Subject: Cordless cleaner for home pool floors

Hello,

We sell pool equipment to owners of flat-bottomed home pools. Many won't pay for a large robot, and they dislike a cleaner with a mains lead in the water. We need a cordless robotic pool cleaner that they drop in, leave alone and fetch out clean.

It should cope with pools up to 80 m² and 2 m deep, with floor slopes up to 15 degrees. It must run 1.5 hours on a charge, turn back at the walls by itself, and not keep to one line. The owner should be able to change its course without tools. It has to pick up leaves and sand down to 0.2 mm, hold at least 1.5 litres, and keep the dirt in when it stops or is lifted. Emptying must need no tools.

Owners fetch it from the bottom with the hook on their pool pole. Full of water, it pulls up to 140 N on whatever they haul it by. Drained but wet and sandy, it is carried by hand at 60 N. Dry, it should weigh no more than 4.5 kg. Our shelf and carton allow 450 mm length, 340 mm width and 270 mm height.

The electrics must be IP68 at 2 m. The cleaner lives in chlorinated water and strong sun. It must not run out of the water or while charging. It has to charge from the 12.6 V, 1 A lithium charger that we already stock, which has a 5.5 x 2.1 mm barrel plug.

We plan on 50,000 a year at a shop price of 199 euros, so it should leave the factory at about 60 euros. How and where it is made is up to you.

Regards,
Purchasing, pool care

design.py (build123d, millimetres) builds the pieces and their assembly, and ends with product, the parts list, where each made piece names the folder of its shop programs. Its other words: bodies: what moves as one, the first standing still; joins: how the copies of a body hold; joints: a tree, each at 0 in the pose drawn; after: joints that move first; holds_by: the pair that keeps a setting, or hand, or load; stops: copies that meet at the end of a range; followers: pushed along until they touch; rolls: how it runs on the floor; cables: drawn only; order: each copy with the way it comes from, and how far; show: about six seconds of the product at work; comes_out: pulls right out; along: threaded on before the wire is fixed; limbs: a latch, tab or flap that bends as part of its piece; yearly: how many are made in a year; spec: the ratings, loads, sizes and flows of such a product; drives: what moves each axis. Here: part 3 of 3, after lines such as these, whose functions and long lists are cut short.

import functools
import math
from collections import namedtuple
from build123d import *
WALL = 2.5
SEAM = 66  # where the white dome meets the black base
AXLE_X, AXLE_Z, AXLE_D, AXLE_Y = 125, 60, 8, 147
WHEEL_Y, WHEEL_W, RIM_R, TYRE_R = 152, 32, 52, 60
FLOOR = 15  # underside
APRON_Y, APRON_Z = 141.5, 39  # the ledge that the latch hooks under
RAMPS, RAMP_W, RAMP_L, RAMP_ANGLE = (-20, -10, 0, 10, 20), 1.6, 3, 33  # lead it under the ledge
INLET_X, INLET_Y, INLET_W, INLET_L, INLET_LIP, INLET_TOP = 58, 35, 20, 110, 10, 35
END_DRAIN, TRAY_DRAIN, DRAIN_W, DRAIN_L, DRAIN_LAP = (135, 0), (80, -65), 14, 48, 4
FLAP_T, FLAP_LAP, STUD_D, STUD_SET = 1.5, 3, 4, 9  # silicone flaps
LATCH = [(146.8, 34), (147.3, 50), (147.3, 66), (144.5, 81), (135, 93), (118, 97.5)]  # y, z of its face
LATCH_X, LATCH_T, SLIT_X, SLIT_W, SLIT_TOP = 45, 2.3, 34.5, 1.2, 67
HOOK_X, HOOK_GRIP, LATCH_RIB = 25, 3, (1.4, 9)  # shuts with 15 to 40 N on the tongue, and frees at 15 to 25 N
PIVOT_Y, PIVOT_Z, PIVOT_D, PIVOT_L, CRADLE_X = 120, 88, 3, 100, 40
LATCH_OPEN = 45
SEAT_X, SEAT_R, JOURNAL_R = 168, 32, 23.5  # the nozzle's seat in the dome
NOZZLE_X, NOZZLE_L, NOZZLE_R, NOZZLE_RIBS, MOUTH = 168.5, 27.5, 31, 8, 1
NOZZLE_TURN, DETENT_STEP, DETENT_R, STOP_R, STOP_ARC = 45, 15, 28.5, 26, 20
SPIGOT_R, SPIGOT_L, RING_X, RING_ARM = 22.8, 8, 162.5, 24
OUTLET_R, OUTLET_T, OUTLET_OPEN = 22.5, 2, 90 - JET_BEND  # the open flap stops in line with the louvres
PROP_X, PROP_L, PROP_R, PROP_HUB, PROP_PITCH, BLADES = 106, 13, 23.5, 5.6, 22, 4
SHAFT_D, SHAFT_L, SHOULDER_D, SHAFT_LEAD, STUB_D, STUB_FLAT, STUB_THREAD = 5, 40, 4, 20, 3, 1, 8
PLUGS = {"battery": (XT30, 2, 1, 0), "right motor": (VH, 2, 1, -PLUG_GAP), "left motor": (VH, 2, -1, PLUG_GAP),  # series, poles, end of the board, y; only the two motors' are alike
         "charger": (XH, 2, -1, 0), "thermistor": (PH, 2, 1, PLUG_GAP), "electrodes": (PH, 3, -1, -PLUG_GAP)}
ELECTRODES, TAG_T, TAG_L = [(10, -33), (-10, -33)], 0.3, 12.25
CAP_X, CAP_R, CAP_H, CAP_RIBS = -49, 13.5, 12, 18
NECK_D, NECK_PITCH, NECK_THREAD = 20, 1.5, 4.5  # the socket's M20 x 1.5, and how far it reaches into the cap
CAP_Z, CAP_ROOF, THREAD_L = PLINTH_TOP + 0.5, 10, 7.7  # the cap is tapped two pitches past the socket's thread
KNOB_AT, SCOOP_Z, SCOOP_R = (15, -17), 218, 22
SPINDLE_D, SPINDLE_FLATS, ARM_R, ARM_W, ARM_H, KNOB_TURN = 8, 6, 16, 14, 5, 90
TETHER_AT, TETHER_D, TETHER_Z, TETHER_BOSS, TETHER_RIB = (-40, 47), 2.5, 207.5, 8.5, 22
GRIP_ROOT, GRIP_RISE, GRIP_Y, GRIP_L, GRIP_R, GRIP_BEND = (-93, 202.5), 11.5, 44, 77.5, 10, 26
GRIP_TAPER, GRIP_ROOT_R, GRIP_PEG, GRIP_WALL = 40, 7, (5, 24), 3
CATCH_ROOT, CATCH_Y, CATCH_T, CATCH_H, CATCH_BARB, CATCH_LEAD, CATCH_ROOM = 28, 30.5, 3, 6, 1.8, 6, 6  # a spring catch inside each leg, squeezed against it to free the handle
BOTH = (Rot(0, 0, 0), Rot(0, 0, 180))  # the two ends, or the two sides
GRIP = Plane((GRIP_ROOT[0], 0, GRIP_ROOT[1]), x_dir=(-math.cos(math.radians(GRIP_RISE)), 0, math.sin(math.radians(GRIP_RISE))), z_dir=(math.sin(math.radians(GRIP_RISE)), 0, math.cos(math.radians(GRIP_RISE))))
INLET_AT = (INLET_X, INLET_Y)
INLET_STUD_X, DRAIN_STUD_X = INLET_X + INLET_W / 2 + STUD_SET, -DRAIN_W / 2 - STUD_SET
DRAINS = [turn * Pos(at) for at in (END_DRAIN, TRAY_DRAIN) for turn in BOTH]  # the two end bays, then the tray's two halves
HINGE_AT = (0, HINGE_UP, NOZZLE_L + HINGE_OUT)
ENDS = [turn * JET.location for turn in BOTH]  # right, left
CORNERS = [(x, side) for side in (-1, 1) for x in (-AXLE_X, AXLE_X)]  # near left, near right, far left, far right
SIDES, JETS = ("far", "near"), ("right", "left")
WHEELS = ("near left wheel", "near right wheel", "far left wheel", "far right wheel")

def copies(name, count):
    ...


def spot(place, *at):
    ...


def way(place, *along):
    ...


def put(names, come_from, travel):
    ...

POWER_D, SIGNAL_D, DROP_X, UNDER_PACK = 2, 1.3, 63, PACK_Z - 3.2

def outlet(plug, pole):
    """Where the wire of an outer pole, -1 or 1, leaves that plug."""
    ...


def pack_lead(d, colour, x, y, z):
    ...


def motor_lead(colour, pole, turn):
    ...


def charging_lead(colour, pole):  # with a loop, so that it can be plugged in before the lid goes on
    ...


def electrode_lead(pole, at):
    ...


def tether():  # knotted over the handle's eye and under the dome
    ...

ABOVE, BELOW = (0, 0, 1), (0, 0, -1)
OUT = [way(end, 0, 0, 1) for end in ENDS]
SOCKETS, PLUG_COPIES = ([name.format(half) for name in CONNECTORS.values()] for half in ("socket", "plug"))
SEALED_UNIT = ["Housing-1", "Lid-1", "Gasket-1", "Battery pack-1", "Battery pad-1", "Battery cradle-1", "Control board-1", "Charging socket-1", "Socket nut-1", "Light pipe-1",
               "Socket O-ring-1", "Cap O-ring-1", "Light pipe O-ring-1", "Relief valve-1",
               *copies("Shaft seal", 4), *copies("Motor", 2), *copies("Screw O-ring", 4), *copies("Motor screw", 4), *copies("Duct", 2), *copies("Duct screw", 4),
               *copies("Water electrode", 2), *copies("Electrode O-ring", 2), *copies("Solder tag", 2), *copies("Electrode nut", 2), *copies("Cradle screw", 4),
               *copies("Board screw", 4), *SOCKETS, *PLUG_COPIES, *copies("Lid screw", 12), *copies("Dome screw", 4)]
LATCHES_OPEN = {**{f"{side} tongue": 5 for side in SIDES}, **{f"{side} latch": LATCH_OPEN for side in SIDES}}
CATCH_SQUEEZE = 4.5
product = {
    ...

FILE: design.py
    "bodies": {
        "base": ["Base-1"],
        **{name: [f"Wheel-{k}", f"Tyre-{k}", f"Wheel bush-{k}"] for k, name in enumerate(WHEELS, 1)},
        "top": ["Dome-1", "Vent plug-1", "Knob O-ring-1", *SEALED_UNIT],
        **{f"{side} latch": [f"Latch-{k}", f"Latch pin-{k}"] for k, side in enumerate(SIDES, 1)},
        **{f"{jet} propeller": [f"Motor shaft-{k}", f"Propeller-{k}", f"Propeller washer-{k}", f"Propeller washer-{k + 2}", f"Propeller nut-{k}"] for k, jet in enumerate(JETS, 1)},
        **{f"{jet} nozzle": [f"Nozzle-{k}", f"Detent ring-{k}"] for k, jet in enumerate(JETS, 1)},
        **{f"{jet} flap": [f"Outlet flap-{k}", f"Flap pin-{2 * k - 1}", f"Flap pin-{2 * k}"] for k, jet in enumerate(JETS, 1)},
        "knob": ["Knob-1", "Magnet arm-1", "Magnet-1", "Knob screw-1"],
        "cap": ["Charging cap-1"],
        "handle": ["Handle bottom-1", "Handle top-1"],
    },
    "joins": [
        *[[f"Tyre-{k}", f"Wheel-{k}", "snap"] for k in range(1, 5)],  # its lip is stretched into the groove
        *[[f"Wheel bush-{k}", f"Wheel-{k}", "snap"] for k in range(1, 5)],
        *[[f"Axle clip-{k}", f"Axle-{2 - k % 2}", "snap"] for k in range(1, 9)],
        *[[flap, "Base-1", "snap"] for flap in copies("Inlet flap", 2) + copies("Drain flap", 4)],  # soft studs pulled through their holes
        *[[mesh, "Base-1", "weld"] for mesh in copies("Drain mesh", 2)],  # melted into its seat by the same horn as the filter's mesh
        ["Filter mesh-1", "Filter frame-1", "weld"],
        ["Filter frame-1", "Base-1", "rests"],  # the dome's ribs also hold it down
        *[[f"Latch pin-{k}", f"Latch-{k}", "press"] for k in (1, 2)],
        *[[f"Detent ring-{k}", f"Nozzle-{k}", "snap"] for k in (1, 2)],
        *[[f"Flap pin-{k}", f"Outlet flap-{(k + 1) // 2}", "press"] for k in range(1, 5)],
        *[[seal, "Housing-1", "press"] for seal in copies("Shaft seal", 4)],
        ["Light pipe-1", "Lid-1", "glue"],
        ["Relief valve-1", "Lid-1", "snap"],  # its soft stud is pulled through the lid
        ["Magnet-1", "Magnet arm-1", "glue"],
        ["Cap O-ring-1", "Charging socket-1", "press"],  # stretched into its groove
        ["Vent plug-1", "Dome-1", "snap"],
        ["Battery pad-1", "Battery pack-1", "glue"],
        *[[socket, "Control board-1", "solder"] for socket in SOCKETS],
        *[[plug, socket, "snap" if plug.startswith("Power") else "press"] for plug, socket in zip(PLUG_COPIES, SOCKETS)],  # a latch, or a friction lock that pulls apart by hand
        ["Handle top-1", "Handle bottom-1", "weld"],
    ],
    "joints": [
        *[{"name": name, "type": "hinge", "on": "base", "moves": name, "at": [x, side * WHEEL_Y, AXLE_Z], "axis": [0, 1, 0]} for name, (x, side) in zip(WHEELS, CORNERS)],
        {"name": "lift off", "type": "slide", "on": "base", "moves": "top", "at": [0, 0, SEAM], "axis": [0, 0, 1], "range": [0, 80], "comes_out": True, "after": LATCHES_OPEN, "holds_by": "hand"},  # no guide: it is lifted right off
        *[{"name": f"{side} latch", "type": "hinge", "on": "top", "moves": f"{side} latch", "at": spot(turn, 0, PIVOT_Y, PIVOT_Z), "axis": way(turn, 1, 0, 0), "range": [0, LATCH_OPEN],
           "after": {f"{side} tongue": 5}, "holds_by": [f"{side} tongue", "Base-1"]} for k, (side, turn) in enumerate(zip(SIDES, BOTH), 1)],
        *[{"name": f"{jet} propeller", "type": "hinge", "on": "top", "moves": f"{jet} propeller", "at": spot(end, 0, 0, PROP_X), "axis": out} for jet, end, out in zip(JETS, ENDS, OUT)],
        *[{"name": f"{jet} nozzle", "type": "hinge", "on": "top", "moves": f"{jet} nozzle", "at": spot(end, 0, 0, SEAT_X), "axis": out, "range": [-NOZZLE_TURN, NOZZLE_TURN],
           "holds_by": [f"Detent ring-{k}", "Dome-1"]} for k, (jet, end, out) in enumerate(zip(JETS, ENDS, OUT), 1)],
        *[{"name": f"{jet} flap", "type": "hinge", "on": f"{jet} nozzle", "moves": f"{jet} flap", "at": spot(end * Pos(0, 0, NOZZLE_X), *HINGE_AT), "axis": way(end, -1, 0, 0),
           "range": [0, OUTLET_OPEN], "holds_by": "load"} for jet, end in zip(JETS, ENDS)],
        {"name": "switch", "type": "hinge", "on": "top", "moves": "knob", "at": [*KNOB_AT, SCOOP_Z], "axis": [0, 0, -1], "range": [0, KNOB_TURN], "holds_by": ["Knob O-ring-1", "Knob-1"]},
        {"name": "charging cap", "type": "screw", "on": "top", "moves": "cap", "at": [CAP_X, 0, CAP_Z], "axis": [0, 0, 1], "pitch": NECK_PITCH, "range": [0, 1980], "comes_out": True},
        {"name": "handle", "type": "slide", "on": "top", "moves": "handle", "at": spot(GRIP.location, 0, 0, 0), "axis": way(GRIP.location, 1, 0, 0), "range": [0, 65], "comes_out": True,
         "after": {f"{side} catch": CATCH_SQUEEZE for side in SIDES}, "holds_by": "hand"},  # docked, its catches carry the cleaner; drawn out, it floats on its tether
    ],
    "limbs": [
        *[{"name": f"{side} tongue", "of": f"Latch-{k}", "box": [[-SLIT_X, APRON_Y - HOOK_GRIP - RAMP_L - 1 - PIVOT_Y, LATCH[0][1] - 1 - PIVOT_Z], [SLIT_X, LATCH[1][0] + 1 - PIVOT_Y, SLIT_TOP - 0.5 - PIVOT_Z]],
           "at": spot(turn, 0, LATCH[2][0] - LATCH_T / 2, SLIT_TOP - 0.5), "axis": way(turn, 1, 0, 0), "range": [0, 5]} for k, (side, turn) in enumerate(zip(SIDES, BOTH), 1)],
        *[{"name": f"{jet} detent", "of": f"Detent ring-{k}", "box": [[0.5 - RING_ARM, -DETENT_R - 3, -1], [4, 2.3 - DETENT_R, WALL + 3]],
           "at": spot(end, 0.5 - RING_ARM, -DETENT_R, RING_X + WALL / 2), "axis": [0, 0, 1], "range": [0, 4]} for k, (jet, end) in enumerate(zip(JETS, ENDS), 1)],
        *[{"name": f"{jet} inlet", "of": f"Inlet flap-{k}", "box": [[5.5, -INLET_L, -1], [INLET_L, INLET_L, FLAP_T + 1]],
           "at": spot(turn, INLET_STUD_X - 5.5, INLET_Y, INLET_TOP + FLAP_T / 4), "axis": way(turn, 0, 1, 0), "range": [0, 70]} for k, (jet, turn) in enumerate(zip(JETS, BOTH), 1)],
        *[{"name": name, "of": f"Drain flap-{k}", "box": [[5.5, -DRAIN_L, -1], [DRAIN_L, DRAIN_L, FLAP_T + 1]], "at": spot(place, DRAIN_STUD_X + 5.5, 0, FLOOR - FLAP_T / 4), "axis": way(place, 0, 1, 0), "range": [0, 35]}
          for k, (name, place) in enumerate(zip(("right drain", "left drain", "right tray drain", "left tray drain"), DRAINS), 1)],
        *[{"name": f"{side} catch", "of": "Handle bottom-1", "box": [[-GRIP_PEG[1], min(y * (CATCH_Y - CATCH_ROOM), y * (CATCH_Y + CATCH_T + 0.1)), -CATCH_H - 1], [CATCH_ROOT, max(y * (CATCH_Y - CATCH_ROOM), y * (CATCH_Y + CATCH_T + 0.1)), 1]],
           "at": spot(GRIP.location, CATCH_ROOT, y * (CATCH_Y - CATCH_BARB / 2), -CATCH_H / 2), "axis": way(GRIP.location, 0, 0, -y), "range": [0, CATCH_SQUEEZE]} for side, y in zip(SIDES, (-1, 1))],
    ],
    "followers": [{"joint": f"{jet} detent", "between": [f"{jet} detent", "Dome-1"], "toward": -1} for k, jet in enumerate(JETS, 1)],
    "stops": [
        *[{"joint": f"{side} latch", "at": at, "between": [f"Latch-{k}", other]} for k, side in enumerate(SIDES, 1) for at, other in ((0, "Base-1"), (LATCH_OPEN, "Dome-1"))],
        *[{"joint": f"{jet} nozzle", "at": at, "between": [f"Detent ring-{k}", "Dome-1"]} for k, jet in enumerate(JETS, 1) for at in (-NOZZLE_TURN, NOZZLE_TURN)],
        *[{"joint": f"{jet} flap", "at": at, "between": [f"Outlet flap-{k}", f"Nozzle-{k}"]} for k, jet in enumerate(JETS, 1) for at in (0, OUTLET_OPEN)],
        *[{"joint": "switch", "at": at, "between": ["Knob-1", "Dome-1"]} for at in (0, KNOB_TURN)],
        {"joint": "charging cap", "at": 0, "between": ["Charging cap-1", "Charging socket-1"]},
        {"joint": "lift off", "at": 0, "between": ["Dome-1", "Base-1"]},
        {"joint": "handle", "at": 0, "between": ["Handle top-1", "Dome-1"]},
    ],
    "rolls": {"along": [1, 0, 0], "wheels": [[name, f"Tyre-{k}"] for k, name in enumerate(WHEELS, 1)]},  # free wheels: the jet pushes it with 2.1 N; it weighs 3.5 N in water, so that a slope of 15 deg takes 0.9
    "drives": [{"joint": f"{jet} propeller", "by": [f"Motor-{k}", f"Motor shaft-{k}"], "rated": 0.06, "peak": 0.2, "speed": 3500 * 6, "brake": False} for k, jet in enumerate(JETS, 1)],
    # Rails: battery 11.1 V (12.6 V full) from the protected 3S2P pack on J1, fused at 10 A (F1), 1.9 A running and 2.7 A at a motor's rating; logic 3.3 V, 20 mA, from U1 (45 V at most), which D3 and D5 feed from the charger or the pack;
    # charger 12.6 V 1 A from the socket on J4, fused at 2 A (F2), through the switch Q3 and Q4, which blocks both ways until U2 closes it by Q5.
    # Right motor: switch Q1 and shunt R1, on J2, red and black pair. Left motor: switch Q2 and shunt R2, on J3, red and black pair. No brakes, no encoders.
    # Thermistor of the pack: J5, white pair. Water electrodes: J6, blue pair. On the board: Hall switch U4 under the knob's magnet, accelerometer U3 that feels the wall, lamp D4 under the light pipe.
    # No stop button. U2's program, which is not part of this design, runs one motor at a time. It stops it after 0.3 s over 4.5 A (a warm motor stalls at 6.6 A on a low pack), with the pack over 55 C,
    # the knob off, the electrodes dry or the charger plugged in; behind that, each motor has its own thermal protector. It charges only from 12.3 to 12.9 V at J4, with the pack between 0 and 45 C.
    "cables": [
        *[pack_lead(POWER_D, colour, *outlet("battery", pole)) for colour, pole in (("red", 1), ("black", -1))],
        *[pack_lead(SIGNAL_D, "white", *outlet("thermistor", pole)) for pole in (-1, 1)],
        *[motor_lead(colour, pole, turn) for turn in BOTH for colour, pole in (("black", -1), ("red", 1))],
        *[charging_lead(colour, pole) for colour, pole in (("red", 1), ("black", -1))],
        *[electrode_lead(pole, at) for pole, at in zip((1, -1), ELECTRODES)],
        tether(),
    ],
    "order": [
        {"put": ["Base-1"]},
        put(copies("Drain mesh", 2), ABOVE, 60),
        put(copies("Inlet flap", 2), ABOVE, 60),
        put(copies("Drain flap", 4), BELOW, 20),
        put(copies("Brush strip", 2), BELOW, 20),
        put(copies("Brush screw", 4), BELOW, 30),
        put(copies("Axle", 2), (0, -1, 0), 2 * AXLE_Y + 10),
        put(["Axle clip-1", "Axle clip-2"], BELOW, 20),
        put(["Axle clip-3", "Axle clip-4"], ABOVE, 20),
        put(["Wheel bush-1", "Wheel bush-2"], (0, -1, 0), 40),
        put(["Wheel bush-3", "Wheel bush-4"], (0, 1, 0), 40),
        put(["Axle clip-5", "Axle clip-6"], BELOW, 20),
        put(["Axle clip-7", "Axle clip-8"], ABOVE, 20),
        {"group": "filter", "steps": [{"put": ["Filter frame-1"]}, put("Filter mesh-1", BELOW, 15)]},
        put("@filter", ABOVE, 30),
        {"group": "sealed unit", "steps": [
            {"put": ["Housing-1"]},
            put(copies("Electrode O-ring", 2), BELOW, 45),
            put(copies("Water electrode", 2), BELOW, 45),
            put(copies("Solder tag", 2), ABOVE, 50),
            put(copies("Electrode nut", 2), ABOVE, 50),
            *[step for k, out in enumerate(OUT, 1) for step in (
                {"put": [f"Motor-{k}", f"Motor shaft-{k}"], "path": [[-(SHAFT_L + 1) * out[0], 0, 0], [0, 0, 60]]},
                put([f"Screw O-ring-{2 * k - 1}", f"Screw O-ring-{2 * k}"], out, 45),
                put([f"Motor screw-{2 * k - 1}", f"Motor screw-{2 * k}"], out, 45),
                put(f"Shaft seal-{k}", out, 45),
                put(f"Shaft seal-{k + 2}", out, 45))],
            put("Battery pack-1", ABOVE, 30),
            put("Battery pad-1", ABOVE, 20),
            put("Battery cradle-1", ABOVE, 40),
            put(copies("Cradle screw", 4), ABOVE, 45),
            {"group": "board", "steps": [{"put": ["Control board-1"]}, put(SOCKETS, ABOVE, 10)]},
            put("@board", ABOVE, 20),
            put(copies("Board screw", 4), ABOVE, 20),
            *[put(plug, (end, 0, 0), 15) for plug, (_, _, end, _) in zip(PLUG_COPIES, PLUGS.values())],
            put("Gasket-1", ABOVE, 50),
            {"group": "lid", "steps": [{"put": ["Lid-1"]}, put("Relief valve-1", ABOVE, 50), put(["Socket O-ring-1", "Light pipe O-ring-1"], ABOVE, 30), put(["Charging socket-1", "Light pipe-1"], ABOVE, 35),
                                       put("Socket nut-1", BELOW, 75), put("Cap O-ring-1", ABOVE, 10)]},
            put("@lid", ABOVE, 50),
            put(copies("Lid screw", 12), BELOW, 60),
            *[step for k, out in enumerate(OUT, 1) for step in (
                put(f"Propeller washer-{k}", out, 30),
                put(f"Propeller-{k}", out, 30),
                put(f"Propeller washer-{k + 2}", out, 15),
                put(f"Propeller nut-{k}", out, 15),
                put(f"Duct-{k}", out, 30),
                put([f"Duct screw-{2 * k - 1}", f"Duct screw-{2 * k}"], out, 65))]]},

        {"group": "dome", "steps": [
            {"put": ["Dome-1"]},
            *[step for k, (jet, end, out) in enumerate(zip(JETS, ENDS, OUT), 1) for step in (
                {"group": f"{jet} outlet", "steps": [{"put": [f"Nozzle-{k}"]}, put(f"Outlet flap-{k}", out, 15), put(f"Flap pin-{2 * k - 1}", way(end, 1, 0, 0), 25), put(f"Flap pin-{2 * k}", way(end, -1, 0, 0), 25)]},
                put(f"@{jet} outlet", out, 45),
                {"put": [f"Detent ring-{k}"], "path": [[-20 * out[0], 0, 0], [0, 0, -100]]})],
            put("Knob O-ring-1", ABOVE, 20),
            put("Knob-1", ABOVE, 30),
            {"group": "magnet arm", "steps": [{"put": ["Magnet arm-1"]}, put("Magnet-1", ABOVE, 12)]},
            put("@magnet arm", BELOW, 160),
            put("Knob screw-1", BELOW, 160),
            put("@sealed unit", BELOW, 180),
            put(copies("Dome screw", 4), BELOW, 140),
            put("Vent plug-1", ABOVE, 30),
            put("Charging cap-1", ABOVE, 15),
            {"group": "float", "steps": [{"put": ["Handle bottom-1"]}, put("Handle top-1", way(GRIP.location, 0, 0, 1), 15)]},
            put("@float", way(GRIP.location, 1, 0, 0), 70)]},
        put("@dome", ABOVE, 80),
        *[step for k, turn in enumerate(BOTH, 1) for step in (
            put(f"Latch-{k}", way(turn, 0, 1, 0), 40),
            {"put": [f"Latch pin-{k}"], "path": [way(turn, AXLE_X, 0, 0), way(turn, 0, 40, 0)]})],
        *[step for k, (name, (x, side)) in enumerate(zip(WHEELS, CORNERS), 1) for step in (
            {"group": name, "steps": [{"put": [f"Wheel-{k}"]}, put(f"Tyre-{k}", (0, side, 0), 40)]}, put(f"@{name}", (0, side, 0), 40))],
    ],
    "show": [
        {"move": {"switch": KNOB_TURN}, "seconds": 0.5},
        {"move": {"left flap": OUTLET_OPEN, "left propeller": -720, "left inlet": 60, "right inlet": 60}, "seconds": 0.4},
        {"move": {"roll": 400, "left propeller": -3600}, "seconds": 1.7, "steady": True},
        {"move": {"left flap": 0, "right flap": OUTLET_OPEN, "right propeller": -720}, "seconds": 0.5},
        {"move": {"roll": 0, "right propeller": -3600}, "seconds": 1.7, "steady": True},
        {"move": {"right flap": 0, "left inlet": 0, "right inlet": 0, "switch": 0}, "seconds": 0.5},
        {"move": {"left nozzle": NOZZLE_TURN, "right nozzle": -NOZZLE_TURN}, "seconds": 0.8},
    ],
    "spec": {
        "size": [400, None, 240], "grams": 3800,
        "volts": 11.1, "watts": 33, "ip": 68, "run_hours": 1.5,
        "flows": [{"of": "water", "bar": 0.02, "in": spot(turn, *INLET_AT, FLOOR), "out": spot(end, 0, 0, NOZZLE_X + NOZZLE_L), "open": {f"{jet} inlet": 70, f"{jet} flap": OUTLET_OPEN}}
                  for jet, turn, end in zip(JETS, BOTH, ENDS)],
        "loads": [{"in": "Housing-1", "bar": 0.2},  # two metres of water, which press from outside
                  {"on": "Dome-1", "newtons": 140, "way": [0, 0, 1], "at": [*TETHER_AT, TETHER_Z]},  # hauled out by the tether, full of water
                  {"on": "Handle bottom-1", "newtons": 60, "way": [-0.83, 0, 0.56], "at": spot(GRIP.location, GRIP_L, 0, -GRIP_R)}],  # it hangs from the docked handle, wet and full of sand
    },
}
